**Hand-over after the visit to a solar wafer maker**

The customer is fitting out new halls for monocrystalline silicon. He wants a low-oxygen puller, which draws single crystals from a melt on a turning seed, because oxygen in the wafer costs him cell efficiency. We would build 300 a year.

What it must do:
- Grow ingots 300 mm across, up to 4 m long and 650 kg, from charges of 700 kg. Oxygen is to stay below 10 ppma along the body.
- Take his quartz crucibles, 914 mm across and 635 mm high.
- Turn the seed at up to 15 rpm and the crucible at up to 10 rpm, in opposite directions. The crystal must hang within 1.5 mm of the crucible's axis.
- Release a finished ingot while the rest of the charge stays molten under argon. The ingot cart needs its lifting axis at least 1.5 m from the furnace's axis.
- Keep hold of the ingot when the power fails.
- Catch the whole charge if the crucible breaks.
- Run campaigns of about 400 hours. The crew then opens and cleans the furnace without the hall's crane.

The site:
- Clear height is 14.5 m, with every part of the machine at its highest.
- The machine may weigh 15 t dry. Its foot stands in a closed cellar under the operating floor, on M24 anchors.
- Supply is 400 V three-phase, with at most 240 kW for heating.
- Cooling water comes at 25 °C and 4 bar, 350 l/min at most, and must return below 55 °C. No circuit may be shut in while hot.
- Argon comes at 3 bar. The empty furnace must reach 0.05 mbar.
- Connections: main pump ISO-F 160, auxiliary pump KF40, water DN65 PN6.

## Design

## What the ingot and the charge ask

A 300 mm ingot 4 m long weighs π/4 × 0.3² × 4 × 2,330 = 659 kg, so the brief's length and mass agree. The charge of 700 kg is 272 litres of melt at 2.57 kg/l. In the given crucible it stands about 130 mm below the rim.

The load cases are:
- 6.5 kN on the seed, which must also hold without power
- 1 bar of air outside the evacuated vessel, with water between its walls at 4 bar, or 5 bar when a safety valve opens
- an ingot, its chamber and its winch swung aside in one piece
- the furnace's own barrel lifted off for cleaning

## Five choices that shape the machine

| Choice | Taken | Alternative | Why it loses |
|---|---|---|---|
| Pulling the seed | Rope and winch | Rigid rod | The seed must rise at least 5.7 m from the melt to its place in the chamber. A rod stands that much above a chamber top at 9.3 m or more: 15 m in a 14.5 m hall |
| Winding the rope | Drum that travels 6 mm a turn | Drum fixed along its axis | 12.4 turns at 6 mm wander 74 mm, so the rope meets the sheave, 375 mm above, up to 5.6° askew and rubs over the melt |
| Side heater | 350 mm high, set at melt level | As tall as the crucible | It heats the crucible's floor too, and hot quartz gives off oxygen |
| Closing the furnace | Disc that lifts and swings | Hinged flap | A 450 mm flap needs at least 450 mm of headroom; the disc's housing has 170 mm |
| Carrying the barrel | Arm on two shoes along the column | Arm on the lift's piston rod | 1,500 kg × 9.81 × 1.258 m = 18.5 kN m bends a 90 mm rod with 259 MPa, and loads its gland sideways |

## Keeping oxygen out of the crystal

The side heater reaches from z 2,950 to 3,300, and the melt is held at z 3,240. It takes 2,500 A at 60 V, or 150 kW. A flat bottom heater adds 1,450 A at 42 V, or 61 kW. The crucible rises about 450 mm as the melt sinks, to the end of its 600 mm stroke. A graphite shield ends 30 mm above the melt, so argon from the neck sweeps the surface and carries silicon monoxide away. Its 360 mm opening leaves the ingot 30 mm all round.

The barrel's bore follows from the crucible outward: a graphite bowl 970 mm across, a heater of 1,100 mm, graphite liners, then 117 mm of felt to 1,580 mm. A bore of 1,600 mm remains.

## Letting an ingot out of a hot furnace

The ingot is wound into a pull chamber of 400 mm bore. Its hook-up point reaches z 10,000, so even a 4.5 m ingot ends 300 mm above the chamber's foot. The gate then shuts. With air above and vacuum below, π/4 × 424² × 0.1 = 14 kN presses it onto its seal.

A hydraulic lift raises the chamber, which must clear the gate's 745 mm actuator; its stroke is 800 mm. An arm of 1,150 mm swings it 100° to the left. That puts the ingot 2 × 1,150 × sin 50° = 1,762 mm from the furnace's axis.

## Opening it without a crane

Three M16 screws couple the chamber to the valve, so the same lift takes valve and cover away. They weigh about 1.4 t, an estimate: 14 kN / (3 × 113 mm²) = 41 MPa on average in the screws' 12 mm necks. A second arm takes the main barrel in two slings. With its own weight the arm brings about 21 kN m, and shoes 632 mm apart turn that into 33 kN each on a T-shaped way. The piston rod only pushes.

## Walls, water and a broken crucible

Barrels and cover have an inner wall of 12 mm and a jacket of 6 mm. With 5 bar of water outside and vacuum inside, the barrel's inner wall sees 0.6 × 806 / 12 = 40 MPa. Heating of 211 kW warms 300 l/min by 211 / (5 × 4.19) = 10 K.

Each circuit has a hand valve on its feed only. Its return has a check valve that opens to a header with a 5 bar safety valve. Every return also has a flow switch in one chain that cuts the heaters.

Under the hot zone lies a graphite tray 300 mm high. Each hole in it has a collar up to the brim, and it holds about 317 litres.

Melt off the side heater falls 528 to 550 mm from the axis, and the exhaust ducts' bores lie 498 to 622 mm from it, so ducts open at the top would swallow it. Each duct therefore opens sideways, toward the axis, under a roof 208 mm across. The roof slopes 10° inward and ends 6 mm past the collar; toward the liner it stops 8 mm short of it. The mouth has 129 cm² for the bore's 121. Melt that ran down a plain post of 110 mm would pass through the 10 mm gap inside its collar, so the bottom heater's posts have heads of 168 mm, from which it drips outside the collar's 154 mm.

## Pieces and how they are made

At 300 machines a year most pieces run to 300 to 1,200, many of them over a metre across. That favours cut, rolled and turned stock over dies and castings.

| Family | Material | Process | What it asks of the shape |
|---|---|---|---|
| Frame, column | S235 | Sawn tube, cut plate, welded | Tube of few sizes |
| Arms, shoes, ways | S355 | Cut plate, sawn tube, milling | Bores finished after welding |
| Lift shafts | C45 | Turned, ground, hard-chromed | Plain cylinders |
| Barrels, chamber | 316L inside, 304L outside | Rolled, welded; flanges turned | Constant wall, ports bored later |
| Cover | 316L, 304L | Spun | Each head in a dome and a knuckle ring |
| Base plate | 316L | Turned, milled, gun-drilled | Straight water ways |
| Heaters, liners, shield, tray | Graphite | Turned, milled | Round shapes; liners stack on rebates |
| Insulation | Rigid carbon felt board, purified | Routed, milled | Rings, some of them plain |
| Electrodes, bus bars | Copper | Turned; sawn and bored | Standard bar |
| Pull head | 6061, 304L | Milled, turned | Flat sealed faces |

Bought parts include the crucible, rotary seals, servo drives, ball screw and rails, hydraulic cylinders, vacuum valves, gauges, flow controllers, camera, pyrometer and touch screen.

## Building it up

1. Weld the frame and pedestal, anchor them and set up the column.
2. Fit exhaust, crucible drive and electrodes with the base plate.
3. Set the lower barrel, stack the hot zone and lower the main barrel over it.
4. Add the cover with its cooling jacket and heat shield, then the valve.
5. Fit lifts, arms, pull chamber and head; level the head on its four studs to centre the rope.
6. Connect services and test for leaks.

## Check against the brief

The model doesn't have what is still to be worked out: the catch in the chamber's foot, the gutters on the side heater's posts, a guard against melt that runs down the liner, the charge feeder, the key lock for the cellar's door, the control, and the cabinet and heater supplies.

| Target | Verdict |
|---|---|
| Ingot 300 mm, 4 m, 650 kg | Size met, with room for 4.5 m. Load to be tested: the 4 mm rope needs a proof load, and can't reach the fivefold margin of lifting ropes, 5 × 6.5 = 32.5 kN. Its real margin and the hours after which it is changed have to be worked out before release. Hold after a rope break not yet met: the ingot would fall. The chamber needs a catch inside its foot, on which the winch sets the ingot before the chamber rises. Its seat for the tail's cone, its drive through the vacuum wall and a switch that proves it shut have to be worked out |
| Charge 700 kg, given crucible | Not yet met: the melt fits, but cold lumps take more room, so the last part must follow through the pull chamber. The feeder for it has to be worked out: its size, its hold on the rope and how it opens over the melt |
| Oxygen below 10 ppma | To be tested |
| 15 and 10 rpm | To be tested: the seed is rated for 20 rpm and the crucible's drive gives 15, but a rope 7.5 m long swings in resonance near 9.55 × √(9.81 / 7.5) = 11 rpm. The control, not in the model yet, must pass quickly through this band and hold no speed in it; tests must give its width at each rope length, and the customer must be asked whether he can spare these speeds |
| Crystal within 1.5 mm of the axis | To be tested |
| Ingot out while the melt stays hot | To be tested: gate and separate argon lines provide for it, but the hot gate's seal must prove tight |
| Cart axis 1.5 m away | Met: 1,762 mm |
| Ingot held without power | To be tested: braked motor on a 1500:1 worm and planetary gear |
| Whole charge caught | Not yet met: the tray has room, 317 litres for 272, and ducts and bottom posts shed melt into it, but melt that runs down a side heater's post can pass through the 10 mm gap inside its collar. Before release each of these posts must get a gutter that drains inward over its collar. It has to be worked out how the gutter closes round a post that stands only 8 mm from the liner and stops at any angle on its thread, and how melt that runs down the liner is kept out of the post's hole, which reaches 2 mm past the liner's inner face, and out of the 1 mm gap round each duct, whose hole ends less than 2 mm inside that face |
| Opened without the crane | To be tested: the two lifts take cover, valve and barrel away, but the chamber's 90 mm shaft needs a proof load with valve and cover on it |
| Height 14.5 m | Met: 12,017 mm, and 12,817 mm with the chamber raised |
| Mass 15 t | 13 t by estimate; to be weighed |
| Heating 240 kW | To be tested: 211 kW at the heaters leaves 29 kW for losses in rectifiers and cables |
| Water | No circuit can be shut in: met. To be tested: 300 l/min at 4 bar, and each circuit's return, which should average 35 °C |
| 0.05 mbar empty | To be tested |
| Connections for argon, pumps, water and floor | Met |
| 400 V supply | Not yet met: the motors suit it, but cabinet and heater supplies, which stand apart, have to be worked out, with rectifiers for 2,500 A at 60 V and 1,450 A at 42 V |
| 400 hour campaigns | To be tested |

These weak spots remain:
- At full stroke about 21 kg of melt stays in the crucible.
- Before the cover leaves, hoses and plugs of cover and valve must be taken off by hand.
- Only the crucible's belt has a guard, so the cellar must stay closed. This hazard stays open until each machine has a key lock for the cellar's door, which must always open freely from inside. The key may come free only when the crucible's lift and turning drives have stopped; whoever enters carries it, and without it the drives stay off.
- The shield's carrier hangs 15 mm over the felt when cold, and only about 2 mm by estimate when hot. This gap must be measured hot before release, and the 50 mm top felt made thinner if it closes.
- The baffles in the barrel's water space have 2 mm of play, so part of the water climbs past them. Wall temperatures need a test.

design.py (build123d, millimetres) builds the pieces and their assembly, and ends with product, the parts list, where each made piece names the folder of its shop programs. Its other words: bodies: what moves as one, the first standing still; joins: how the copies of a body hold; joints: a tree, each at 0 in the pose drawn; stops: copies that meet at the end of a range; couples: gears, screws, belts and cables; springs: their two ends; cables: drawn only; order: each copy with the way it comes from, and how far; show: about six seconds of the product at work; stands: false if it is held, hung or bolted down; mounted: what a wall, door or bench holds; yearly: how many are made in a year; spec: the ratings, loads, sizes and flows of such a product; drives: what moves each axis; tools: tool points with their payload; harnesses: wires and cables with their ends, holds and runs, cut to length. Part 1 of 12:

FILE: design.py
"""Low-oxygen Czochralski silicon puller, 1600 mm class. The origin is on the furnace axis at the floor; the column stands at +y."""

from collections import namedtuple
from functools import cache
from itertools import pairwise
from math import acos, atan2, ceil, cos, degrees, hypot, pi, radians, sin, sqrt, tan

from build123d import *


def polar(radius, angle, z=0):
    return Vector(radius * cos(radians(angle)), radius * sin(radians(angle)), z)


def circle(diameter, count, z=0, start=0):
    """Points evenly spaced on a pitch circle."""
    return [polar(diameter / 2, start + 360 * k / count, z) for k in range(count)]


def grid(xs, ys, zs):
    return [Vector(x, y, z) for x in xs for y in ys for z in zs]


def oblong(us, vs, radius=0):
    return [(us[0], vs[0], radius), (us[1], vs[0], radius), (us[1], vs[1], radius), (us[0], vs[1], radius)]


def both(half, middle=0):
    return (middle - half, middle + half)


# ---- Features and standard parts: sizes ----
X, Y, Z = Vector(1, 0, 0), Vector(0, 1, 0), Vector(0, 0, 1)
ORIGIN = (0, 0, 0)
CUT = Mode.SUBTRACT
PITCH = {4: 0.7, 5: 0.8, 6: 1, 8: 1.25, 10: 1.5, 12: 1.75, 16: 2, 20: 2.5, 24: 3}
CLEAR = {4: 4.5, 5: 5.5, 6: 6.6, 8: 9, 10: 11, 12: 13.5, 16: 17.5, 20: 22, 24: 26}
CAP_HEAD = {4: (7, 3), 5: (8.5, 4), 6: (10, 5), 8: (13, 6), 10: (16, 8), 12: (18, 10), 16: (24, 14), 20: (30, 17)}  # ISO 4762: head, key
HEXAGON = {10: (16, 6.4, 8.4), 12: (18, 7.5, 10.8), 16: (24, 10, 14.8), 20: (30, 12.5, 18), 24: (36, 15, 21.5)}  # flats, head, nut
G14, G12, G34 = (13.16, 1.337), (20.96, 1.814), (26.44, 1.814)  # ISO 228 pipe threads: diameter, pitch
KF25, KF40 = (40, 26.2, 28), (55, 41.2, 44.5)  # ISO-KF flanges: outside, recess, tube
BORE_CLIP, SHAFT_CLIP = (65, 54, 2), (35.6, 28.6, 1.5)  # DIN 472 for 62 and DIN 471 for 30, in their grooves
PRESS, SOFT_PRESS = 0.04, 0.09  # interference of a pin, and of a bronze or plastic bush
JOURNAL_R, BEARING_SEAT_R, JOURNAL_RELIEF = 30.02 / 2, 61.98 / 2, 29  # for NUP 206 C3: tight under the ring that turns against its load
LOOSE_JOURNAL_R, LOOSE_SEAT_R, PILOT_H = 29.97 / 2, 62.03 / 2, 4  # under its other ring; height of a centring spigot
GLASS_PLAY = 0.3  # a window is held by its O-rings, and its ring stays clear of it
SLIDE_FIT, BACKLASH = 0.04, 0.3  # play of a keyed shaft in its hub, and of gear teeth
LOCK_NUT = (30, 44, 7)  # thread, outside, height
EYE_THREAD = (12, 21)  # for a DIN 580 eye bolt
SQUEEZE, GROOVE_WIDTH = 0.25, 1.3  # of every O-ring's cord

# ---- Frame and column: sizes ----
TUBE, TUBE_WALL, LIGHT_WALL, CAP_T = 150, 8, 6, 5  # walls
FRAME_HALF, FRAME_LEFT, FRAME_TOP = 950, -1240, 2000
FRAME_IN, FRAME_MID, LEFT_MID = FRAME_HALF - TUBE, FRAME_HALF - TUBE / 2, FRAME_LEFT + TUBE / 2
FOOT_W, FOOT_H, FOOT_T = 300, 130, 20
FLOOR_TOP, FLOOR_MID, TOP_UNDER, TOP_MID = FOOT_H + TUBE, FOOT_H + TUBE / 2, FRAME_TOP - TUBE, FRAME_TOP - TUBE / 2
INNER_RAIL, INNER_RAIL_X = 100, 225
KNEE, OUTRIGGER, DIAGONAL, REAR_BRACE = (350, 45), (400, 55), (1400, 42), (1100, 60)  # rise, angle
TIE_Z = 1150
CORNER_LEG, CORNER_OPEN, CORNER_T = 500, 210, 25
STUB_X, STUB_L = 700, 400  # the rear stands on this stub and on the column's pedestal
BOX_W, BOX_H, BOX_D, BOX_T, BOX_LIP, BOX_LID_T = 120, 300, 50, 5, 32, 3  # walls
FLOOR_STOP_AT = Vector(BOX_W / 2, 100, BOX_D / 2)  # the emergency stop beside the crucible drive
BED_BOLTS = [polar(940, angle) for angle in both(8, 45)]  # in each corner plate
ANCHOR_HOLE = 28  # for M24 floor anchors
JACK_BOSS_D, JACK_BOSS_H = 50, 60

COLUMN_TUBE, COLUMN_WALL = 350, 10  # wall
COLUMN_X, COLUMN_Y = -775, 1350  # its middle; two tubes, one behind the other
COLUMN_LEFT, COLUMN_RIGHT = both(COLUMN_TUBE / 2, COLUMN_X)
COLUMN_FRONT, COLUMN_BACK = both(COLUMN_TUBE, COLUMN_Y)
COLUMN_JOINT, COLUMN_TOP = 2060, 8180
COLUMN_FLANGE_T, COLUMN_PLATE_T = 40, 25
COLUMN_PLATE = oblong(both(255), (-390, 430), 15)
COLUMN_BOLTS = grid(both(218), (-350, -200, 0, 200, 370), [0])
TIE_SECTION = (200, 100, TUBE_WALL)  # ties the pedestal to the frame
CABLE_WAY = (50, 5680)  # diameter, height on the tube
PEDESTAL_WAY, HOSE_WAY, HOSE_WAY_ENDS = (160, Vector(0, 0, 1475)), (100, Vector(100, 0, CABLE_WAY[1])), (-130, 0)  # width, place on the tube
GUSSET_Y, GUSSET_T = (-300, -100, 100, 300), 20

# ---- Base plate, electrodes and exhaust: sizes ----
BARREL_D, BARREL_BORE, LINER_T, JACKET_T, RING_D = 1700, 1600, 12, 6, 1750  # bore and walls
SPIGOT_D, SPIGOT_H, BARREL_SEAL = 1623, 5, (1650, 10)
RECESS_D, RECESS_H = SPIGOT_D + 1, SPIGOT_H + 0.5
JOINT_SPIGOT_H, JOINT_PLAY, JOINT_LEAD = 12, 3, (3, 5)  # of the two joints that are opened; the lead-in is wide, high
BED_D, BED_T, BED_BOSS_D, BED_BOSS_T = 1950, 45, 1500, 20
BED_TOP, BED_UNDER = FRAME_TOP + BED_T, FRAME_TOP - BED_BOSS_T
BARREL_BOLTS = circle(1760, 8)
BED_WAYS_Y, BED_WAYS_X, BED_WAY_Z, BED_PLUG_R = (-650, -345, -150, 150, 345, 650), both(480), 22, 955  # water passages
SHAFT_HOLE, SHAFT_BOLTS, SHAFT_SEAL = 130, circle(255, 6, start=30), (185, 5)
STAND_BOLTS = grid((-455, -240), both(230), [0])
SIDE_POLES, BOTTOM_POLES = grid([0], both(585), [0]), grid([0], both(280), [0])
POLES = SIDE_POLES + BOTTOM_POLES
POLE_D, POLE_HOLE, POLE_WASHER, POLE_COLLAR, POLE_STUD, POLE_TAIL, POLE_SEAL = 60, 80, 12, 25, 60, 240, (88, 5)
POLE_TAIL_D, POLE_BORE, POLE_OUTLET, POLE_RELIEF, POLE_THREAD = 54, 290, Vector(23, 0, -207), 8, (-122, -85)
LANCE_D, LANCE_BORE, LANCE_FLATS, LANCE_HEAD, LANCE_NOSE, LANCE_SEAT = 16, 13, 36, 30, 16, 8
BUS_W, BUS_T, BUS_Z, BUS_ENDS, BUS_SLIT, BUS_ANGLES = 80, 25, 1895, (-65, 740), 3, (-6, 6, 0, 0)
BUS_CLAMP, BUS_STAY, BUS_PALM = Vector(-45, -BUS_W / 2, BUS_T / 2), X * 370, grid(both(20, BUS_ENDS[1] - 40), both(20), [0])
BED_PORTS, BED_EYES = [Vector(x, side * 533, -BED_BOSS_T) for x, side in zip(BED_WAYS_X, (-1, 1))], circle(1880, 4)
EXHAUST_Y, EXHAUST_Z, OUTLET_X, OUTLET_Y = 460, 1420, -200, 1150  # both clean-outs open under the frame's diagonals
EXHAUST_PORTS = grid(both(320), [EXHAUST_Y], [0])
ISO160 = (225, 153, 200, 8)  # ISO-F flange: outside, recess, bolt circle, holes
ISO_T, ISO_GAP, ISO_LEG, PIPE_WALL = 16, 3.9, 138, 3
CROSS_HALF, CROSS_BORE, DOWN_PIPE, THROTTLE_T = 700, 213, 320, 40
CLEANOUT_D, CLEANOUT_BOLTS = 310, circle(280, 4, start=45)
PIPE_JACKET_D, PIPE_JACKET_T, PIPE_JACKET_HALF = 240, 2.5, CROSS_HALF - ISO_T  # cools the cross pipe
PIPE_SOCKETS = [(180, PIPE_JACKET_HALF - 600)]  # angle from the top, place along the jacket
PORT_JACKET_D, PORT_OUTLET_Z = 176, 1925  # the same water cools both port pipes up to their flanges
PORT_JACKET_BORE = PORT_JACKET_D - 2 * PIPE_JACKET_T
PORT_FACE, BRANCH_FACE, DOWN_FACE = BED_UNDER - ISO_GAP, OUTLET_Y - ISO_LEG - ISO_GAP, EXHAUST_Z - ISO_LEG - ISO_GAP
THROTTLE_TOP = DOWN_FACE - DOWN_PIPE - ISO_GAP
ELBOW_FACE, ELBOW_LEG = THROTTLE_TOP - THROTTLE_T - ISO_GAP, 270

# ---- Crucible drive: sizes ----
CRUCIBLE_STROKE = 600
STAND_X, STAND_W, STAND_D, STAND_T, STAND_FOOT = -355, 150, 400, 25, 445
STAND_FACE, STAND_TOP = STAND_X + STAND_W / 2, BED_UNDER - STAND_T
WAY_T, WAY_H = 20, 1095
WAY_FACE = STAND_FACE + WAY_T
RAIL_Y, RAIL_Z, RAIL_L, RAIL_W, RAIL_H, SLIDER_H = both(135), 470, 1000, 34, 29, 55  # size 35 rails
RAIL_HOLES = [20 + 80 * k for k in range(13)]
SLIDER_BOLTS, SLIDER_Z = grid([0], both(25), both(25)), (55, 245)
CARRIAGE_R, CARRIAGE_Z, CARRIAGE_H, CARRIAGE_TOP_T, CARRIAGE_FLOOR_T, CARRIAGE_BACK_T = 190, 500, 300, 30, 20, 25
CARRIAGE_BACK, CARRIAGE_TOP = WAY_FACE + SLIDER_H, CARRIAGE_Z + CARRIAGE_H + CARRIAGE_TOP_T
SCREW_AT, SCREW_D, SCREW_LEAD, SCREW_TOP, SCREW_JOURNAL = Vector(-200, 0, 0), 40, 10, 1490, 22
NUT_BOLTS, THRUST_BOLTS, REDUCER_BOLTS = circle(78, 4, start=45), circle(63, 6), grid(both(48), both(48), [0])
STEADY_BOLTS = grid([2], both(48), [15])  # under their heads
FEED_D, FEED_FLANGE, FEED_T, FEED_H, FEED_ROTOR = 220, 290, 20, 210, 140  # the magnetic-fluid seal
FEED_TOP, SHAFT_BELLOWS, BELLOWS_END_T = CARRIAGE_TOP + FEED_T, (200, 166), 20
SHAFT_FOLDS, SMALL_FOLDS = (0.2, 6), (0.15, 4)  # of the edge-welded bellows: diaphragm, fitted pitch
SLEEVE_D, SLEEVE_WALL, SLEEVE_L, SLEEVE_FOOT_T, SLEEVE_HEAD_T, SLEEVE_ROOF = 156, 3, 485, 8, 50, 12  # the cooled sleeve inside the bellows
SLEEVE_PORTS, SLEEVE_PORT_R, SLEEVE_PORT_Z, SLEEVE_SPOT, SLEEVE_PASS, SLEEVE_GRIP = both(60), 142, 28, 46, 30, 29
SLEEVE_FLATS, SLEEVE_FLAT_R = [angle for angle in range(0, 360, 30) if angle % 180], SHAFT_HOLE / 2 + SLEEVE_WALL + 0.5
SPINDLE_D, SPINDLE_FOOT, SPINDLE_TOP, SPINDLE_KEY = 100, 440, 1530, (28, 16, 70)
CONE_D, CONE_H, CONE_ANGLE, SPINDLE_TIP_T = 92, 70, 15, 12  # the shaft's tip, and its wall over the water
SPINDLE_PULLEY, TURN_PULLEY, TURN_CENTRES, PULLEY_Z = 200, 100, 260, 520
BELT_W, BELT_T, BELT_RIB = 28, 5, 4.7  # six PL ribs
UNION_BOLTS, UNION_ANGLE, UNION_MOUTHS = circle(125, 4, start=45), -115, ((32, -157), (48, -85))  # radius and height of inlet and outlet
BELT_TAKE_UP = 8  # of both belts
CARRIAGE_BACK_W, CARRIAGE_WEB_X, CARRIAGE_WEB_T = 110, -128, 3
GUARD_HALF, GUARD_ENDS, GUARD_H, GUARD_T = 115, (-TURN_CENTRES - 65, -155), 85, 2  # inside the belt's guard
WORM_Z, WORM_WHEEL_D, WORM_WHEEL_W = -68, 84, 24  # in the crucible's two reducers
GUARD_BOLTS = grid(both(80), GUARD_ENDS[:1], [-CARRIAGE_FLOOR_T / 2])
LIMIT_Y, LIMIT_Z, LIMIT_T, LIMIT_BOLTS = 77, (CARRIAGE_Z + 5, CARRIAGE_Z + CARRIAGE_H + CRUCIBLE_STROKE), 20, grid([0], both(9), [0])
FOOT_BUFFERS, STEADY_BUFFERS = grid([35], both(120), [0]), grid([-35], both(22), [0])  # from the screw
STRUT_ANGLE, STRUT_L, STRUT_TOP, STRUT_WEB = 48, 1810, Vector(FRAME_MID - 30, STAND_D / 2, TOP_UNDER - 35), 6
STRUT_BOLTS = grid((30 - STRUT_L, 75 - STRUT_L, -85, -30), [0], [0])

# ---- Barrels and hot zone: sizes ----
MID_JOINT, COVER_JOINT = 2565, 3980
FOOT_RING_D, RING_T = 1810, 45
LOWER_WALL, MAIN_WALL = (BED_TOP + RING_T, MID_JOINT - RING_T), (MID_JOINT + RING_T, COVER_JOINT - RING_T)
SEAM_ANGLE = -118  # where the lower barrel's vent and the cover's rib lie
SOCKET_D, SOCKET_L = 40, 36
INLET_ANGLE, OUTLET_ANGLE = 64, 45  # of the cooling water
LOWER_SOCKETS, MAIN_SOCKETS = [(INLET_ANGLE, 40), (OUTLET_ANGLE, 395), (SEAM_ANGLE, 395)], [(INLET_ANGLE, 45), (OUTLET_ANGLE, 1270)]  # angle, height on the wall
LOWER_BAFFLE_Z, BAFFLE_Z, BAFFLE_W, BAFFLE_T, BAFFLE_GAP = 210, (330, 660, 1080), 30, 6, 15  # the gap in degrees
PYRO_ANGLE, PYRO_Z, PYRO_FACE, PYRO_D = -8, 3520, 915, 130
PYRO_PORT = (PYRO_ANGLE, PYRO_Z - MAIN_WALL[0], PYRO_D)
LOWER_PORTS, MAIN_PORTS = [(*socket, SOCKET_D) for socket in LOWER_SOCKETS], [PYRO_PORT] + [(*socket, SOCKET_D) for socket in MAIN_SOCKETS]
PIPE_JACKET_PORTS = [*[(0, PIPE_JACKET_HALF + p.X, PORT_JACKET_BORE) for p in EXHAUST_PORTS], (-90, PIPE_JACKET_HALF + OUTLET_X, ISO160[1] + 2 * PIPE_WALL),
                     *[(*socket, SOCKET_D) for socket in PIPE_SOCKETS]]
PORT_JACKET_PORTS = [(angle, PORT_OUTLET_Z - EXHAUST_Z, SOCKET_D) for angle in (0, 180)]
SHACKLE_EYE_T, SHACKLE_HOLE = 25, 21  # for a 3.25 t shackle, EN 13889: jaw 27, pin 19
DOWEL, JOINT_PIN, JOINT_PIN_SEAT = (12, 50), Vector(-857, 0, 0), 30  # a dowel keys each joint that is opened
JOINT_PIN_HOLE, JOINT_PIN_MOUTH = (18, 23), 30  # the mouth finds the dowel from 9 off, before the spigot enters
SMALL_WINDOW, LARGE_WINDOW, GLASS_T, WINDOW_RING_T, WINDOW_SCREWS = 50, 100, 10, 18, 4

# The hot zone
FELT_R, FLOOR_FELT_T, TRAY_T, TRAY_H, TRAY_COLLAR, TRAY_CORNER = 790, 90, 20, 300, 12, 42
PEDESTAL_D, SHAFT_FELT_D, TRAY_BORE = 120, 210, 212
DUCT_D, DUCT_BORE, DUCT_H, DUCT_SKIRT_D, DUCT_GAP = 170, 124, TRAY_H + 10, 136, 15
DUCT_MOUTH, DUCT_ROOF_D, DUCT_ROOF_T, DUCT_ROOF_SLOPE, DUCT_DRIP = (30, 50), 208, 28, 10, 8  # the mouth reaches so far behind the duct's axis, and so high; the roof's rim hangs lower than its ceiling
TRAY_Z = BED_TOP + FLOOR_FELT_T
LINER_R, LINER_WALL, LINER_H, SIDE_FELT_H = 648, 20, 465, 565
SIDE_FELT_PLAY, CARRIER_GAP = 5, 15  # room for the hot liners to grow, outward and upward
REBATE, REBATE_PLAY = 10, 1
ZONE_TOP = TRAY_Z + 3 * SIDE_FELT_H
POST_D, POST_Z, HEATER_BOLT = 110, BED_TOP + POLE_WASHER + POLE_COLLAR, 36
POST_HEAD, POST_DRIP = (168, 9), (162, 156, 3)  # of the bottom heater's posts: diameter and height; the groove under it
SERVICE_HOLES = [(POLES, POST_D + 20), (EXHAUST_PORTS, DUCT_D + 2)]  # places, diameter
FLOOR_HOLES = [SERVICE_HOLES[0], (EXHAUST_PORTS, DUCT_SKIRT_D + 2)]
SIDE_HEATER_Z, SIDE_HEATER_H, SIDE_HEATER_D, SIDE_HEATER_T, HEATER_LUG = 2950, 350, 1100, 22, (110, 90, 30)
SIDE_SLOTS, SIDE_SLOT_W, SIDE_BRIDGE = 40, 12, 75
BOTTOM_HEATER_Z, BOTTOM_HEATER_D, BOTTOM_HEATER_BORE, BOTTOM_HEATER_T = 2455, 860, 260, 20
BOTTOM_SLOTS, BOTTOM_SLOT_W, BOTTOM_BRIDGE = range(-70, 71, 10), 8, 60
HEATER_BOLT_L, HEATER_THREAD = 80, 65
SUPPORT_Z, SUPPORT_T, BOWL_WALL = 2490, 60, 27  # at full stroke the crucible's floor is 40 under the melt level, which leaves 21 kg
PETALS, PETAL_GAP, PETAL_FOOT_R, PETAL_PLAY, SUPPORT_RIM, DRIP_GROOVE = 3, 2, 455, 2, 80, (290, 270, 8)
CRUCIBLE_D, CRUCIBLE_H, CRUCIBLE_WALL = 914, 635, 15  # 36 x 25 inch
CRUCIBLE_Z, BOWL_R = SUPPORT_Z + SUPPORT_T + 35, CRUCIBLE_D / 2 + 1 + BOWL_WALL
SHIELD_D, SHIELD_Z, SHIELD_LEDGE, SEAT_FELT_T = 840, 3270, 45, 15
MELT_LEVEL, SHIELD_WALL, SHIELD_LEDGE_T, SHIELD_PLAY = SHIELD_Z - 30, 12, 20, 15  # the play in the zone's lid is more than the cover may land off centre
SHIELD_FELT_T, SHIELD_KNEE, SHIELD_CONE_T = 33, 350, 8
SIDE_FELT_BORE, TOP_FELT_BORE, TOP_FELT_T, ZONE_COVER_T = 2 * (LINER_R + LINER_WALL + SIDE_FELT_PLAY), SHIELD_D + 2 * SHIELD_PLAY, 50, 30
CARRIER_D, CARRIER_BORE, CARRIER_Z, CARRIER_T = 1000, SHIELD_D + 2 * SEAT_FELT_T + 4, ZONE_TOP + ZONE_COVER_T + TOP_FELT_T + CARRIER_GAP, 35
SHIELD_FELT_R, SHIELD_DEEP = SHIELD_D / 2 - SHIELD_WALL - 1, CARRIER_Z + CARRIER_T + SEAT_FELT_T + SHIELD_LEDGE_T - SHIELD_Z - SHIELD_WALL
FELT_SIGHT = (PYRO_ANGLE, PYRO_Z - ZONE_TOP + SIDE_FELT_H, 40)

# ---- Cover, cooling jacket and heat shield: sizes ----
DOME_FOOT, DOME_SKIRT, DOME_CROWN, DOME_KNUCKLE = COVER_JOINT + RING_T, 50, 1530, 290  # a 2:1 dished head
DOME_INSET, KNUCKLE_AT = (BARREL_D - BARREL_BORE) / 2 - LINER_T, Vector(BARREL_D / 2 - DOME_KNUCKLE, DOME_SKIRT)
KNUCKLE_ANGLE = degrees(acos(KNUCKLE_AT.X / (DOME_CROWN - DOME_KNUCKLE)))
CROWN_AT = KNUCKLE_AT - polar(DOME_CROWN - DOME_KNUCKLE, KNUCKLE_ANGLE)
INNER_HEAD, OUTER_HEAD = (DOME_INSET, LINER_T, 52), (0, JACKET_T, 44)  # inset, wall, angle of the seam on the knuckle
THROAT, NECK_D, NECK_FLANGE, NECK_FOOT, NECK_TOP, NECK_FLANGE_T = 400, 470, 550, 4425, 4680, 40
THROAT_SEAL, THROAT_BOLTS = (417, 7), circle(505, 12, start=15)
COVER_INLET_ANGLE, DIVIDER_ANGLE, COVER_OUTLET_R = 60, 52, 275  # the outlet is at the top, beside the neck, so that air leaves with the water
NECK_STUBS, NECK_STUB_Z = (30, 90, 120), 4560  # angles of gauge, relief valve and argon inlet
SIGHT_AT, SIGHT_TILT, SIGHT_L, SIGHT_W, SIGHT_DEEP, SIGHT_FLANGE_T, SIGHT_GLASS_T, SIGHT_RING_T = (0, -587, 4470), 20, 370, 100, 150, 22, 15, 32
SIGHT_WALL, SIGHT_SEAL = 6, (SIGHT_L + 16, SIGHT_W + 16, 56, 5)
SIGHT_BOLTS = grid((-125, 0, 125), both(82), [0]) + grid(both(217), [0], [0])
FILTER_T, FILTER_Z = 5, SIGHT_RING_T - 6
MELT_PORT, MELT_PORT_L = Vector(-347, -412, 4490), 190  # over the side heater's rim
MELT_PORT_MOUTH, MELT_PORT_LAND = 86, 30
POST_H, POST_W, POST_T, POST_BEND, POST_ENDS, LENS_THREAD, ZONE_SIGHT = 225, 56, 10, 15, (-68, 35), (36, 1.5), 30
CAMERA_ANGLE, CAMERA_R, CAMERA_Z, CAMERA_AIM = 145, 488, 4500, 75  # from beside the valve it looks halfway between seed and meniscus
CAMERA_TILT = round(degrees(atan2(CAMERA_R - CAMERA_AIM, CAMERA_Z - MELT_LEVEL)))
HANGER_D, HANGER_HOLE, HANGER_SEAL, HANGER_BOLTS = 30, 60, (76, 4), circle(122, 4, start=45)
SMALL_BELLOWS, BELLOWS_FLANGE_T, YOKE_T = (100, 83), 15, 25
JACKET_PORTS, JACKET_STAYS, JACKET_PORT_D, LIFTER_Z, LIFTER_T = grid(both(420), [0], [0]), grid(both(700), [0], [0]), 110, 4470, 25
COVER_STAY_L, COVER_STAY_MITRE = 168, 32  # its foot ends in the water
LIFTER_X, LIFTER_W, LIFTER_H, JACKET_YOKE_Z, JACKET_STROKE = 140, 130, 810, 4990, 200
LIFTER_BOLTS, YOKE_BOLTS = grid(both(40, LIFTER_X), both(78), [0]), grid([58], both(38), [0])
SHIELD_PORTS, SHIELD_PORT_D, SHIELD_PORT_Z, SHIELD_YOKE_Z, SHIELD_STROKE = grid(both(525), [-270], [0]), 150, 4490, 4825, 100
SHIELD_PORT_L, SHIELD_ROD_D, SHIELD_ROD_PLAY, SHIELD_BUSH_COLLAR = 210, 45, 0.3, (68, 6)
CARRIER_EAR, CARRIER_RECESS, SHIELD_ROD_Z = 100, (60, 12), CARRIER_Z + 1  # the recess takes a nut and its socket
JACK_X, JACK_Z, JACK_SHELF_T = 145, 4465, 15
JACK_BOLTS, JACK_NUT_BOLTS = grid(both(25, JACK_X), both(45), [0]), grid([JACK_X], both(24), [0])
COOLER_Z, COOLER_H, COOLER_FOOT_R, COOLER_TOP_R, COOLER_GAP, COOLER_T = 3385, 310, 200, 315, 28, 5
COOLER_TOP, COOLER_PIPE_X = COOLER_Z + COOLER_H + 20, COOLER_TOP_R + 17
COOLER_SLOPE, COOLER_PASS, HANGER_THREAD = (COOLER_TOP_R - COOLER_FOOT_R) / COOLER_H, 60, 1.5
COOLER_BENDS, COOLER_BEND_R, COOLER_PIPE_TOP, SHIELD_ROD_TOP = (275, 405), 90, JACKET_YOKE_Z + YOKE_T + 45, SHIELD_YOKE_Z + YOKE_T + 15
COOLER_PIPE = grid([0], [0], (0, COOLER_BENDS[0])) + grid([JACKET_PORTS[1].X - COOLER_PIPE_X], [0], (COOLER_BENDS[1], COOLER_PIPE_TOP - COOLER_TOP))

# ---- Isolation valve: sizes ----
VALVE_PLATE_T, VALVE_ROOM, VALVE_WALL = 35, 170, 15
VALVE_SEAT = NECK_TOP + VALVE_PLATE_T
VALVE_TOP = VALVE_SEAT + VALVE_ROOM + VALVE_PLATE_T
VALVE_LEFT, VALVE_RIGHT, VALVE_FRONT, VALVE_BACK = -280, 410, -270, 760
VALVE_SIGHT_X, VALVE_SIGHT_D = 95, 70
HATCH_W, HATCH_H, HATCH_FRAME_T, HATCH_T, HATCH_SEAL = 760, 280, 30, 20, (686, 196, 25, 5)  # at the rear
HATCH_BOLTS = grid((-260, 0, 260), both(122), [0]) + grid(both(364), [0], [0])
GATE_PIVOT, GATE_D, GATE_T, GATE_ARM_T, GATE_LIFT, GATE_SWING = Vector(-200, 290, 0), 450, 30, 30, 15, 80
GATE_REACH, GATE_SHUT = GATE_PIVOT.length, degrees(atan2(-GATE_PIVOT.Y, -GATE_PIVOT.X))
ACTUATOR_BOLTS, ACTUATOR_SEAL = circle(90, 4, start=45), (56, 4)
GATE_BORE, GATE_PISTON_Z, GATE_PISTON_H, GATE_SPINDLE_D, GATE_SPINDLE_TOP = 63, 200, 40, 35, 460  # in the actuator, with the gate down
GATE_SCREW, GATE_FLOAT = (16, 12, 18), 0.5  # shoulder, thread, its length
GUIDE_PINS, GUIDE_PIN_D, GUIDE_PIN_L, GUIDE_PIN_SEAT, GUIDE_PIN_TIP = circle(510, 2, start=-98), 16, 160, 25, (6, 30)
COUPLING_SCREWS, COUPLING_SCREW = circle(510, 3), (16, 60, 20)  # size, length, thread's length
VALVE_EYES = [(-225, -200, 0), (340, 120, 0), (65, 700, 0)]
GAUGE_Y, RELIEF_Y, GAUGE_L, NOZZLE_L, NOSE_L = 620, 480, 110, 30, 14
CHANNEL_R, CHANNEL_W, CHANNEL_DEEP, CHANNEL_LID_W, CHANNEL_LID_T = 233, 16, 20, 22, 4  # cools the seals round the throat
CHANNEL_ANGLE, CHANNEL_LEGS, CHANNEL_OUT = 60, 70, 420
CHANNEL_ENDS = [Vector(CHANNEL_OUT, side * CHANNEL_LEGS / 2).rotate(Axis.Z, CHANNEL_ANGLE) for side in (1, -1)]
DRAIN_ANGLE, DRAIN_R, DRAIN_D, DRAIN_L, FLUSH_PLUGS = -128, 312, 28, 85, grid((-170, -70), [VALVE_FRONT], [-14])

# ---- Lifts and arms: sizes ----
# A lift's origin is on its shaft, under the arm, with +y toward the column.
SHAFT_D, SHAFT_OFF, SHAFT_PLAY = 90, 150, 0.08
ROD_HEAD, ROD_NECK, ROD_FLOAT, ROD_LASH = (70, 10), (50, 15), 2, 0.5  # diameter and length; a piston rod's play in its shoe, sideways and along
ROD_LIP = 10  # of the T-slot that takes the rod's head
ROD_SLOT = ROD_LIP + ROD_LASH + ROD_HEAD[1]
BUSH_D, BUSH_H = 105, 100
PAD_W, PAD_H, PAD_T, LUG_T = 280, 130, 30, 25
PAD_FACE, PAD_RELIEF = SHAFT_OFF - PAD_T, 26  # holes clear the heads of the cylinders' screws
PAD_BOLTS, BRACKET_BOLTS = grid(both(115), both(38), [0]), grid(both(38), both(38), [0])
GUIDE_H, GUIDE_R, TOP_GUIDE_Z, MID_GUIDE_Z = 120, 75, 8085, 6840
CYLINDER_TOP, WING_UNDER, TORQUE_TOP, PINION_Z, GEAR_T = -250, -90, -60, -38, 42
CHAMBER_CYLINDER, BARREL_CYLINDER = (1240, 190, 800), (2940, 150, 2050)  # length, end caps, stroke; the lifted barrel clears the pendant's highest elbow by 80
SPARE_STROKE = 20  # of each cylinder, below the place drawn, so that the chamber always reaches its seat
SWING_MODULE, SWING_TEETH, PINION_TEETH = 5, 38, 17
SWING_CENTRES, SWING_MOTOR_ANGLES = SWING_MODULE * (SWING_TEETH + PINION_TEETH) / 2, (-35, -8)  # on the chamber's lift, on the barrel's
PINION_BORE, PINION_FLATS, PINION_HUB, PINION_SCREW_Z = 30, 26, (50, 22), -10
PINION_BEARING, PINION_LIP, MOTOR_PILOT_H = (62, 16), 54, 11  # NUP 206: outside, width
SWING_MOTOR_BOLTS = grid(both(35), both(35), [0])
GEAR_BOLTS = circle(145, 6)
STAY_D, STAY_AT = 40, Vector(135, 40, 0)  # steadies the chamber's ram near its seat
STAY_GUIDE_BOLTS, STAY_GUIDE_T = grid([62], (-15, 25), [0]), 20
SWITCH_OFF, SWITCH_ANGLE, SWITCH_PLATE_T, SWITCH_X = 69, -45, 12, (-72, 171)  # off the column; beside each shaft
NIPPLE_THREAD, GREASE_WAY, GREASE_GROOVE = (8, 1), 5, (SHAFT_D + 3, 6)

ARM_Z, ARM_H = 5750, 2810
ARM_PIVOT = Vector(COLUMN_X, COLUMN_FRONT - SHAFT_OFF, ARM_Z)
ARM_REACH, ARM_ANGLE = hypot(ARM_PIVOT.X, ARM_PIVOT.Y), degrees(atan2(-ARM_PIVOT.Y, -ARM_PIVOT.X))
SPINE_X, SPINE_FOOT = 225, 10
KNUCKLE_Z, KNUCKLE_R, FOOT_KNUCKLE_R = (1300, ARM_H - BUSH_H), 85, 100
ARM_BEAM_W, ARM_BEAM_H, ARM_BEAM_L, ARM_BAY = 100, 120, 470, 1265
ARM_BEAM_Z = [SPINE_FOOT + ARM_BEAM_H / 2 + k * ARM_BAY for k in range(3)]
WEB_X, WEB_W, WEB_H, WEB_T, WEB_GAP = SPINE_X + TUBE / 2, 480, ARM_BAY - ARM_BEAM_H, 8, 50
WEB_HOLE, WEB_HOLES = 260, grid([190], both(257), [0])
RIB, ARM_BEAM_HOLE, SADDLE_SECTION = 12, 25, (60, 50, 3)
CHEEK_T, CHEEK_BOLTS, CHEEK_TAKE_UP = 12, grid([880], (-25, 70), [0]), 12

HOOK_Z, HOOK_PARKED, HOOK_SWING = 5520, 21, (-90, 27)  # from parked: over the furnace, and to where the barrel is let down behind the pendant's boom
HOOK_PIVOT = Vector(COLUMN_RIGHT + SHAFT_OFF, COLUMN_Y - COLUMN_TUBE / 2, HOOK_Z)
HOOK_HUB_D, HOOK_HUB_H = 190, 500  # behind the swing arm
HOOK_BUSH_Z = (0, HOOK_HUB_H - BUSH_H)
HOOK_LENGTH, HOOK_ROOT_H, HOOK_SLOPE = 2480, 660, 11
HOOK_PEAK = 150  # from here the web falls to the hub, under the upper shoe
HOOK_WEB_T, HOOK_FLANGE_L, HOOK_FLANGE_W, HOOK_FLANGE_T = 20, 2310, 80, 16
HOOK_X = both(1110, round(hypot(HOOK_PIVOT.X, HOOK_PIVOT.Y)))  # swung in, the pins straddle the barrel
HOOK_HOLES = [(520, 320), (1000, 270), (1440, 220), (1840, 170)]  # place, diameter
SLING_ANGLE = HOOK_PARKED + HOOK_SWING[0]  # the slings' lugs lie on the hook arm's line, so that the barrel hangs without twist
LUG_ANGLES = (SLING_ANGLE, 0, SLING_ANGLE + 180, 180)  # the second pair is the crane's
HOOK_WAIST, HOOK_EYE_TOP, HOOK_EYE_Z = [(28, -15), (19, -30), (19, -85), (28, -95)], -80, -108  # of the pins
LIFT_WAY_W, LIFT_WAY_WEB, LIFT_WAY_Y = 200, 144, (106, 124)  # a T on the column, behind each shaft
CHAMBER_WAY_Z, HOOK_WAY_Z = (5595, 6510), (5365, 8150)
SHOE_W, SHOE_H, SHOE_R, SHOE_FLOOR, SHOE_CORNER = 270, 70, 70, 34, 10
SHOE_LINER_T, SHOE_PLAY, SHOE_GAP, SHOE_Z = 5, 0.08, 2, (TORQUE_TOP - SHOE_H, HOOK_HUB_H + 2)
SHOE_EDGE_PLAY = 0.4  # across the way's width
SHAFT_FOOT, SHOE_PIN_Z = SHOE_Z[0] + SHOE_FLOOR, SHOE_Z[1] + SHOE_H / 2
FOOT_SCREW_Z, FOOT_SCREW_WAY, FOOT_SCREW_R = 18, polar(1, 45), SHOE_R - 2  # above a shaft's foot; under its head
SHOE_TOOLING = grid(both(100), [75], [SHOE_H]) + grid(both(58), [35], [SHOE_H])  # by these holes a shoe is screwed down for milling

# ---- Pull chamber: sizes ----
CHAMBER_D, CHAMBER_WALL, CHAMBER_JACKET_T, CHAMBER_FLANGE, CHAMBER_FLANGE_T, CHAMBER_TOP = 470, 8, 4, 570, 40, 10545  # walls
CHAMBER_FOOT = VALVE_TOP + CHAMBER_FLANGE_T
CHAMBER_L = CHAMBER_TOP - CHAMBER_FLANGE_T - CHAMBER_FOOT
DOOR_Z, DOOR_FACE, DOOR_D, DOOR_BORE, DOOR_NECK, DOOR_T, DOOR_SEAL = 5350, 275, 380, 260, 300, 25, (290, 5)
DOOR_PIN_HOLE, DOOR_FLOAT = 12.4, 0.1  # wide and set toward the seal, so that the door finds its seat
DOOR_HINGE, DOOR_EAR, DOOR_LATCH_ANGLE, DOOR_LATCH_R, LATCH_PIN = Vector(-215, 0, DOOR_T / 2), 49, -18, 220, Vector(0, 0, -15)
PORT_Z, PORT_FACE_X, PORT_D, PORT_BORE, PORT_NECK, PORT_SEAL, PORT_BOLTS = 10140, 280, 330, 200, 240, (240, 5), circle(295, 6, start=15)
CHAMBER_SOCKETS, PUMP_STUB, ARGON_STUB = [(60, 100), (60, CHAMBER_L - 60)], (88, 3800), (88, CHAMBER_L - 60)  # angle, height
GUIDE_PIN_HOLE, GUIDE_PIN_MOUTH, CROWN_THREAD, LID_BOLTS = 16.5, 30, (12, 27), circle(505, 8, start=22.5)
STUB_FACE = CHAMBER_D / 2 + 45
CHAMBER_PORTS = [(-90, DOOR_Z - CHAMBER_FOOT, DOOR_NECK), (180, PORT_Z - CHAMBER_FOOT, PORT_NECK), (*PUMP_STUB, KF40[2]), (*ARGON_STUB, KF25[2])]
CHAMBER_JACKET_PORTS = CHAMBER_PORTS + [(*socket, SOCKET_D) for socket in CHAMBER_SOCKETS]

# ---- Pull head: sizes ----
LID_T, STAGE_Z, STAGE_T, STAGE_D, STAGE_ARM_W = 36, 10820, 30, 390, 130
LID_TOP, STAGE_TOP = CHAMBER_TOP + LID_T, STAGE_Z + STAGE_T
LEVEL_STUDS = circle(335, 4, start=-30)
HEAD_SEAL_D, HEAD_SEAL_H, HEAD_ROTOR_D, HEAD_BORE, HEAD_SEAL_BOLTS = 270, 150, 130, 50, circle(220, 6)
HEAD_PULLEY, HEAD_PULLEY_Z, HEAD_PULLEY_H, HEAD_BELT_Z, SPIN_PULLEY, SPIN_X = 260, 10980, 70, 10992, 80, -294
ROTOR_BOLTS, PLATE_BOLTS, BORE_SEAL = circle(100, 6, start=30), circle(210, 6), ACTUATOR_SEAL
SPIN_BOLTS, SPIN_FLANGE_T, SPIN_TOP = grid(both(40), both(40), [0]), 16, 110
TURN_PLATE_Z, TURN_PLATE_T = HEAD_PULLEY_Z + HEAD_PULLEY_H, 25
HEAD_EYES = grid(both(180), [-95], [0]) + grid(both(380), [170], [0])
DRUM_D, DRUM_W, DRUM_Y, DRUM_X, DRUM_PITCH, DRUM_NECK, DRUM_NECK_L, CABLE_D = 180, 100, 110, 5, 6, 60, 150, 4  # to the cable's middle
DRUM_RIM, DRUM_TURNS, ANCHOR_SLANT, ANCHOR_DEEP, ANCHOR_SCREWS = DRUM_D - 2, 6.75, 20, 52, (24, 41)
CASE_HALF, CASE_W, CASE_H, CASE_BORE, CASE_COVER_T = 110, 320, 310, 230, 22
CABLE_GUIDE_SEAT, CABLE_GUIDE_PILOT, CABLE_GUIDE_MOUTH, CABLE_GUIDE_VENTS = 20, 24.15, 8, circle(16, 4, start=45)
DRUM_Z = TURN_PLATE_Z + TURN_PLATE_T + CASE_H / 2
CASE_TOP = DRUM_Z + CASE_H / 2
CASE_BOLTS, COVER_BOLTS, COVER_D, COVER_SEAL = grid(both(80), both(140, DRUM_Y), [0]), circle(270, 8, start=22.5), 294, (240, 5)
WINCH_SHAFT, WINCH_KEY, OUTPUT_KEY, TAIL_L = 40, (12, 8, 160), (12, 8, 90), 195
FEEDTHROUGH_L, FEEDTHROUGH_FOOT, FEEDTHROUGH_BOLTS, TRAVERSE_BOLTS = 100, 25, circle(176, 6), circle(98, 4, start=45)
FEEDTHROUGH_D, REDUCER_PILOT, TAIL_BEARING_Z, TRAVERSE_L, TAIL_BOLTS = 200, 110, 154, 40, circle(270, 6, start=30)
SHEAVE_D, SHEAVE_Z, TOWER_HALF, TOWER_W, TOWER_TOP = DRUM_Y + DRUM_D // 2, 11605, 50, 300, 11755
SHEAVE_GROOVE = [((SHEAVE_D - CABLE_D) / 2 + out, z) for out, z in ((6, -5), (0, -1.5), (0, 1.5), (6, 5))]
TOWER_BOLTS, TOWER_SEAL, LOAD_PIN_BOLTS = grid(both(70), (-125, 0, 125), [0]), (250, 52, 24, 4), circle(88, 4, start=45)
CABLE_HOLES, SLIP_BOLTS, SLIP_FOOT_T, TOWER_FOOT_T = grid([0], both(SHEAVE_D / 2), [0]), circle(72, 4, start=45), 14, 15
CONDUIT_D, CONDUIT_R, CONDUIT_TOP, CONDUIT_FOOT, CONDUIT_BOLTS = 32, 640, 11995, Vector(220, 0, 28), grid([0], both(32), [0])
CONDUIT_FOOT_L, CONDUIT_THREAD_L = 60, 12  # the gland's thread lies before the tube's end
CONDUIT_OUT, CONDUIT_H, CONDUIT_SEAT = CONDUIT_R - CONDUIT_FOOT.X, CONDUIT_TOP - STAGE_TOP - CONDUIT_FOOT.Z, 2
CONDUIT_RUN = ([(CONDUIT_THREAD_L - CONDUIT_FOOT_L / 2, 0, 0), (CONDUIT_OUT, 0, 0), (CONDUIT_OUT, 0, CONDUIT_H), (10 - CONDUIT_FOOT.X, 0, CONDUIT_H)], 96)  # corners, radius
BALANCE_AT, BALANCE_D, BALANCE_H = Vector(-335, -50, 0), 125, 460
SEED_Z, SEED_UP, SEED_DOWN, SEED_D = 6100, 4000, 3000, 20
SEED_HEAD_D, SEED_HEAD_H, SEED_SEAT = 28, 30, 100
WEIGHT_H, WEIGHT_SHOULDER, WEIGHT_BORE = 300, 270, CABLE_D + 0.2
CABLE_PER_DEGREE = pi * DRUM_D / 360
INGOT_STOWED = 1300  # degrees of the drum that bring the tail above the gate

# ---- Water, argon and pendant: sizes ----
HEADER, HEADER_WALL, HEADER_Z, HEADER_H, RIGHT_HEADER_H, SHORT_HEADER_H = 80, 6, 100, 1300, 1500, 500
BRANCH_Z, MAIN_Z, GAUGE_Z, SHORT_BRANCH_Z, SHORT_GAUGE_Z = [50 + 100 * k for k in range(13)], 100, (600, 1000), [150 + 75 * k for k in range(5)], (70, 330)
RIGHT_BRANCH_Z, BRANCH_TAIL = [z + RIGHT_HEADER_H - HEADER_H for z in BRANCH_Z], 124
SAFETY_VALVE_Z = 1300  # behind the right header
SUPPLY_AT, SERVICE_AT, RIGHT_AT, SHORT_AT = (-1380, 980), (-1200, 1350), (1010, 1000), (1270, 1000)
MAIN_D, MAIN_PIPE_WALL, MAIN_FLANGE, MAIN_FLANGE_T, MAIN_BOLTS = 76.1, 3.6, 160, 16, circle(130, 4, start=45)  # DN65 PN6
MAIN_OUT, MAIN_BACK, STOP_VALVE_L = 150, 270, 290
SUPPLY_RUN = ([ORIGIN, (-MAIN_OUT, 0, 0), (-MAIN_OUT, MAIN_BACK, 0)], 115)
HEADER_BAR, HEADER_BAR_L, HEADER_BAR_Z = (20, 60), COLUMN_LEFT - SERVICE_AT[0] - HEADER / 2, (500, 1200)
RAIL_BAR_L, RAIL_BAR_T, RAIL_BAR_Z, RAIL_BAR_BOLTS = 540, 20, (2850, 3720, 4380, 5505, 6135, 6690), both(25, 230)
PANEL_W, PANEL_T, PANEL_BOLTS, GAS_X, GAS_TUBE = 500, 3, (-200, 230), COLUMN_LEFT - 45, 12.7
GAS_LINES_Y, GAS_IN_Z, GAS_OUT_Z, GAS_BLOCK, GAS_GALLERIES = (1240, 1350, 1460), 3800, 4300, 44, (270, 160)
GAS_VALVE_L, RISER_Y, RISER_LANES = 190, COLUMN_Y + 230, both(10)
RISER_RUNS = [([ORIGIN, (0, 0, 300), *grid([0], [RISER_Y + lane - y], (1000, RAIL_BAR_Z[5] - GAS_OUT_Z - GAS_BLOCK / 2 - 92))], 40)
              for lane, y in zip(RISER_LANES, GAS_LINES_Y[1:])]  # to the cover, to the pull chamber
BOOM_FOOT, BOOM_ANGLE, BOOM_L, LINK_L, LINK_ANGLES, LINK_RISE = Vector(COLUMN_RIGHT, 1420, 4080), -20, 2220, 650, (-106, -93), 200
LINK_W, LINK_H, LINK_WALL, ELBOW_D, ELBOW_REACH, ELBOW_SEAT, SWIVEL_BORE = 70, 90, 5, 100, 120, 55, 44
PENDANT_W, PENDANT_H, PENDANT_D, PENDANT_T, PENDANT_ANGLE, PENDANT_DROP = 660, 470, 120, 3, -31, 130
SCREEN_W, SCREEN_H, SCREEN_AT = 440, 340, Vector(-40, 12, 0)
SCREEN_BOLTS, COUPLING_BOLTS = grid(both(208), both(158), [0]), circle(84, 4, start=45)
BUTTONS, HANDLE_Z, LAMP_X = grid([222], (140, 50, -50, -130), [0]), both(165), 185
PENDANT_POSTS = grid(both(PENDANT_W / 2 - PENDANT_T - 8), both(120), [0])
PENDANT_BACK_PLAY = 1  # all round, in the shell

# ---- Cooling hoses: sizes ----
# Thirteen circuits, each from a valve of the supply header to one of the right header
HOSE_D, HOSE_BORE, HOSE_PITCH, HOSE_BEND, LOOP_BEND = 27, 19, 30, 100, 200
TAIL_ROOT, TAIL_BORE, BARB_L, ELBOW_RISE = 16, 15, 45, 28
HOSE_GUIDE_W, HOSE_GUIDE_T, FIRST_LANE, LANES, CHAMBER_LANES = 60, 8, 40, 7, 3
MAST_X, MAST_TUBE, MAST_WALL, MAST_Z, MAST_GUIDE_Z = 690, 60, 4, (1860, 3700), (2300, 3650)
FEED_Y, FEED_X, BACK_X = SUPPLY_AT[1], STAND_X - (STAND_W + HOSE_GUIDE_W) / 2, MAST_X + (MAST_TUBE + HOSE_GUIDE_W) / 2
RISER_X, RISER_FOOT, RISER_SLOPE, TIE_LANE_Z, BED_LANE_Z, DROP_Y = -710, -1125, 35, 1105, 1775, 595
PIPE_LANE_X = EXHAUST_PORTS[1].X + PORT_JACKET_D / 2 + FIRST_LANE
LOOP_TOP, LOOP_ANGLE, LOOP_REACH, LOOP_FOOT, ARM_GUIDE, CHAMBER_GUIDE_Z = 7480, -42, 190, 6300, (660, 8150), (5700, 6900, 8000, 9300)
ARGON_HOSE_D, OIL_HOSE_D, PUMP_HOSE_D, ARGON_BEND, PUMP_BEND = 16, 20, 48, 60, 160
LOOP_LANES, LOOP_RISES = (0, HOSE_PITCH, 80, 128), (-130, -100, -50, 0)  # water, water, vacuum and argon: across the guides, and up the hose way
GROMMET_WALL, GROMMET_LIP, GROMMET_LIP_T = 4, 3, 2
BRACKET_GLAND, ARM_GLAND = (110, 56), (172, 0)  # for the loop's cables, from the first lane

# ---- Wiring, oil and vacuum lines: sizes ----
PLUGS = {"M8": (8, 30, 11), "M12": (12, 40, 15), "M12 power": (12, 46, 18), "M17": (17, 52, 21), "M23": (23, 64, 28)}  # IEC 61076-2: thread; length and width of the plug
COLLAR_L, GLAND_PITCH, SMALL_GLAND, LARGE_GLAND = 12, 1.5, (20, 24, 12), (32, 40, 25)  # glands: thread, flats, grip
SERVICE_Z, SERVICE_T, SERVICE_PITCH, SOCKET_THREADS = 350, 8, 50, {"M12": (16, 20), "M23": (25, 30)}  # thread, flats
SERVICE_SOCKETS = grid([COLUMN_X - 55 + SERVICE_PITCH * k for k in range(8)], [COLUMN_BACK + 160 + SERVICE_PITCH * k for k in range(3)], [0])  # X1 to X24
MOTOR_LINES, DATA_LINES, SIGNAL_LINES = (1, 2, 4, 5, 10, 11, 13, 14, 20, 21), (15, 17), (3, 7, 8, 12, 16, 19, 22, 23)
EARTH_POINTS = [SERVICE_SOCKETS[k - 1] for k in (6, 9, 24)]  # to the swing arm, to the cover, from the cabinet
OIL_X, OIL_Y, OIL_GUIDE_Z, OIL_RISE, OIL_TAIL, OIL_COUPLING_L, OIL_NIPPLE_BORE = COLUMN_RIGHT + 110, 1450, (2080, 3500), 22, 50, 60, 5.5
OIL_PORTS, PUMP_LINE = grid([OIL_X], [OIL_Y + 2 * HOSE_PITCH * k for k in range(4)], [0]), Vector(COLUMN_RIGHT + 170, 1290, 0)
PUMP_VALVE_LEG = 65
TIE_SLOT, TIE_PITCH, TIE_RAIL_H, TIE_RAIL_T, TIE_RAIL_L, CHAMBER_RAIL_L, TIE_BED = (24, 8), 100, 30, 4, 640, 1040, 22
TRAY_X, CABLE_TRAY, CABLE_TRAY_T, CABLE_TRAY_Z = COLUMN_X + 40, (200, 25, 1400), 3, (1310, 2850, 4270, 5690)  # wide, high, long
TRAY_LANES, TRAY_ROWS = (-60, -20, 20, 60), range(-600, 601, 300)
MOUNT_H, MOUNT_THREAD = 12, (6, 8)
SENSOR_BOX, SENSOR_BOX_BOLTS = (320, 30, 26), grid(both(150), [0], [0])
COVER_RAIL_R, COVER_RAIL_W, COVER_RAIL_T, COVER_RAIL_END, COVER_TIES = 620, 50, 8, 6, (25, 52, 90, 126, 155)  # the last two are angles

COVER_BOX, COVER_ENTRY = (690, 84), (800, 108)  # radius, angle
CHAMBER_RAILS_AT = ((20, 5950), (20, 7150), (105, 8820), (105, 9900))  # angle, height
STRIP_W, STRIP_H, STRIP_FOOT_T, TERMINAL_PITCH, TERMINALS = 28, 28, 7.5, 5.2, 12
STRIP_BOLTS, BOX_GLANDS = grid([0], both(45), [0]), grid(both(32), [-BOX_H / 2], [BOX_D / 2])
LIMIT_WAY, LIMIT_WAY_Y, STAND_GLAND = 30, 30, Vector(STAND_X, -100, STAND_FOOT - STAND_T)
DRUM_SWITCH_X, DRUM_SWITCH_L, DRUM_SWITCH_THREAD = both(87), 67, (12, 20, 1)
POST_TIE_D, POST_TIE_Z, SCREEN_BAY = 14, 130, SCREEN_H / 2 - 37  # the bay takes the screen's sockets
DOOR_SWITCH_AT, BOOM_WAY = Vector(11, 46, 0), (40, 400)  # the way: diameter, place along the boom


# ---- Features and standard parts ----
def aim(at, way, x_way=None):
    """The place whose z axis points along way."""
    return Location(Plane(origin=at, x_dir=x_way or (Y if abs(way.X) > 0.999 else X if abs(way.X) < 1e-9 else Z.cross(way)), z_dir=way))


def spots(points, way=Z, on=Location()):
    return [on * aim(p, way) for p in points]


def point(place, at=ORIGIN):
    return (place * Pos(at)).position


def copies(piece, places):
    return [place * piece for place in places]


def outline(corners, plane=Plane.XY):
    """A sketch through corners (u, v), or (u, v, radius) where they are rounded."""
    with BuildSketch(plane) as sketch:
        Polygon(*[corner[:2] for corner in corners], align=None)
        for u, v, *radius in corners:
            if radius and radius[0]:
                fillet(sketch.vertices().sort_by_distance((u, v, 0))[0], radius[0])
    return sketch.sketch


def half_section(corners):
    """A sketch of (radius, z) corners, to revolve about z."""
    return outline(corners, Plane.XZ)


def annulus(outside, bore=0, z=0):
    with BuildSketch(Plane.XY.offset(z)) as sketch:
        Circle(outside / 2)
        if bore:
            Circle(bore / 2, mode=CUT)
    return sketch.sketch


def box_section(wide, high, wall, plane=Plane.XY):
    with BuildSketch(plane) as sketch:
        RectangleRounded(wide, high, 2 * wall)
        RectangleRounded(wide - 2 * wall, high - 2 * wall, wall, mode=CUT)
    return sketch.sketch


def bent_strip(corners, thick, plane=Plane.XY):
    """The section of a bent sheet, from the corners (u, v, radius) of its outside, which run clockwise."""
    points = [Vector(*corner[:2]) for corner in corners]
    normals = [(b - a).normalized().cross(Z) for a, b in zip(points, points[1:])]
    inside = [p + (m + n) * thick / (1 + m.dot(n)) for p, m, n in zip(points, normals[:1] + normals, normals + normals[-1:])]
    return outline([*corners, *[(p.X, p.Y, *[r - thick for r in corner[2:]]) for p, corner in zip(inside, corners)][::-1]], plane)


def slot(first, last, width, plane=Plane.XY):
    """A sketch with round ends about these two points."""
    first, run = Vector(first), Vector(last) - Vector(first)
    with BuildSketch(plane) as sketch:
        with Locations(run / 2 + first):
            SlotOverall(run.length + width, width, degrees(atan2(run.Y, run.X)))
    return sketch.sketch


def gear_outline(module, teeth):
    """Involute teeth of 20 degrees, the first on +x."""
    pitch = module * teeth / 2
    base, root, tip = pitch * cos(radians(20)), pitch - 1.25 * module, pitch + module
    involute = lambda r: tan(acos(min(base / r, 1))) - acos(min(base / r, 1))
    half = lambda r: degrees((pi * module - BACKLASH) / (4 * pitch) + involute(pitch) - involute(r))
    radii = [root + (tip - root) * k / 5 for k in range(6)]
    with BuildSketch() as sketch:
        with BuildLine():
            for angle in [360 * k / teeth for k in range(teeth)]:
                Spline([polar(r, angle - half(r)) for r in radii])
                ThreePointArc(*[polar(tip, angle + side * half(tip)) for side in (-1, 0, 1)])
                Spline([polar(r, angle + half(r)) for r in radii[::-1]])
                ThreePointArc(*[polar(root, angle + turn) for turn in (half(root), 180 / teeth, 360 / teeth - half(root))])
        make_face()
        fillet([corner for corner in sketch.vertices() if hypot(corner.X, corner.Y) < root + 0.01], module * (0.28 + 3.3 / teeth))  # as the hob leaves it
    return sketch.sketch
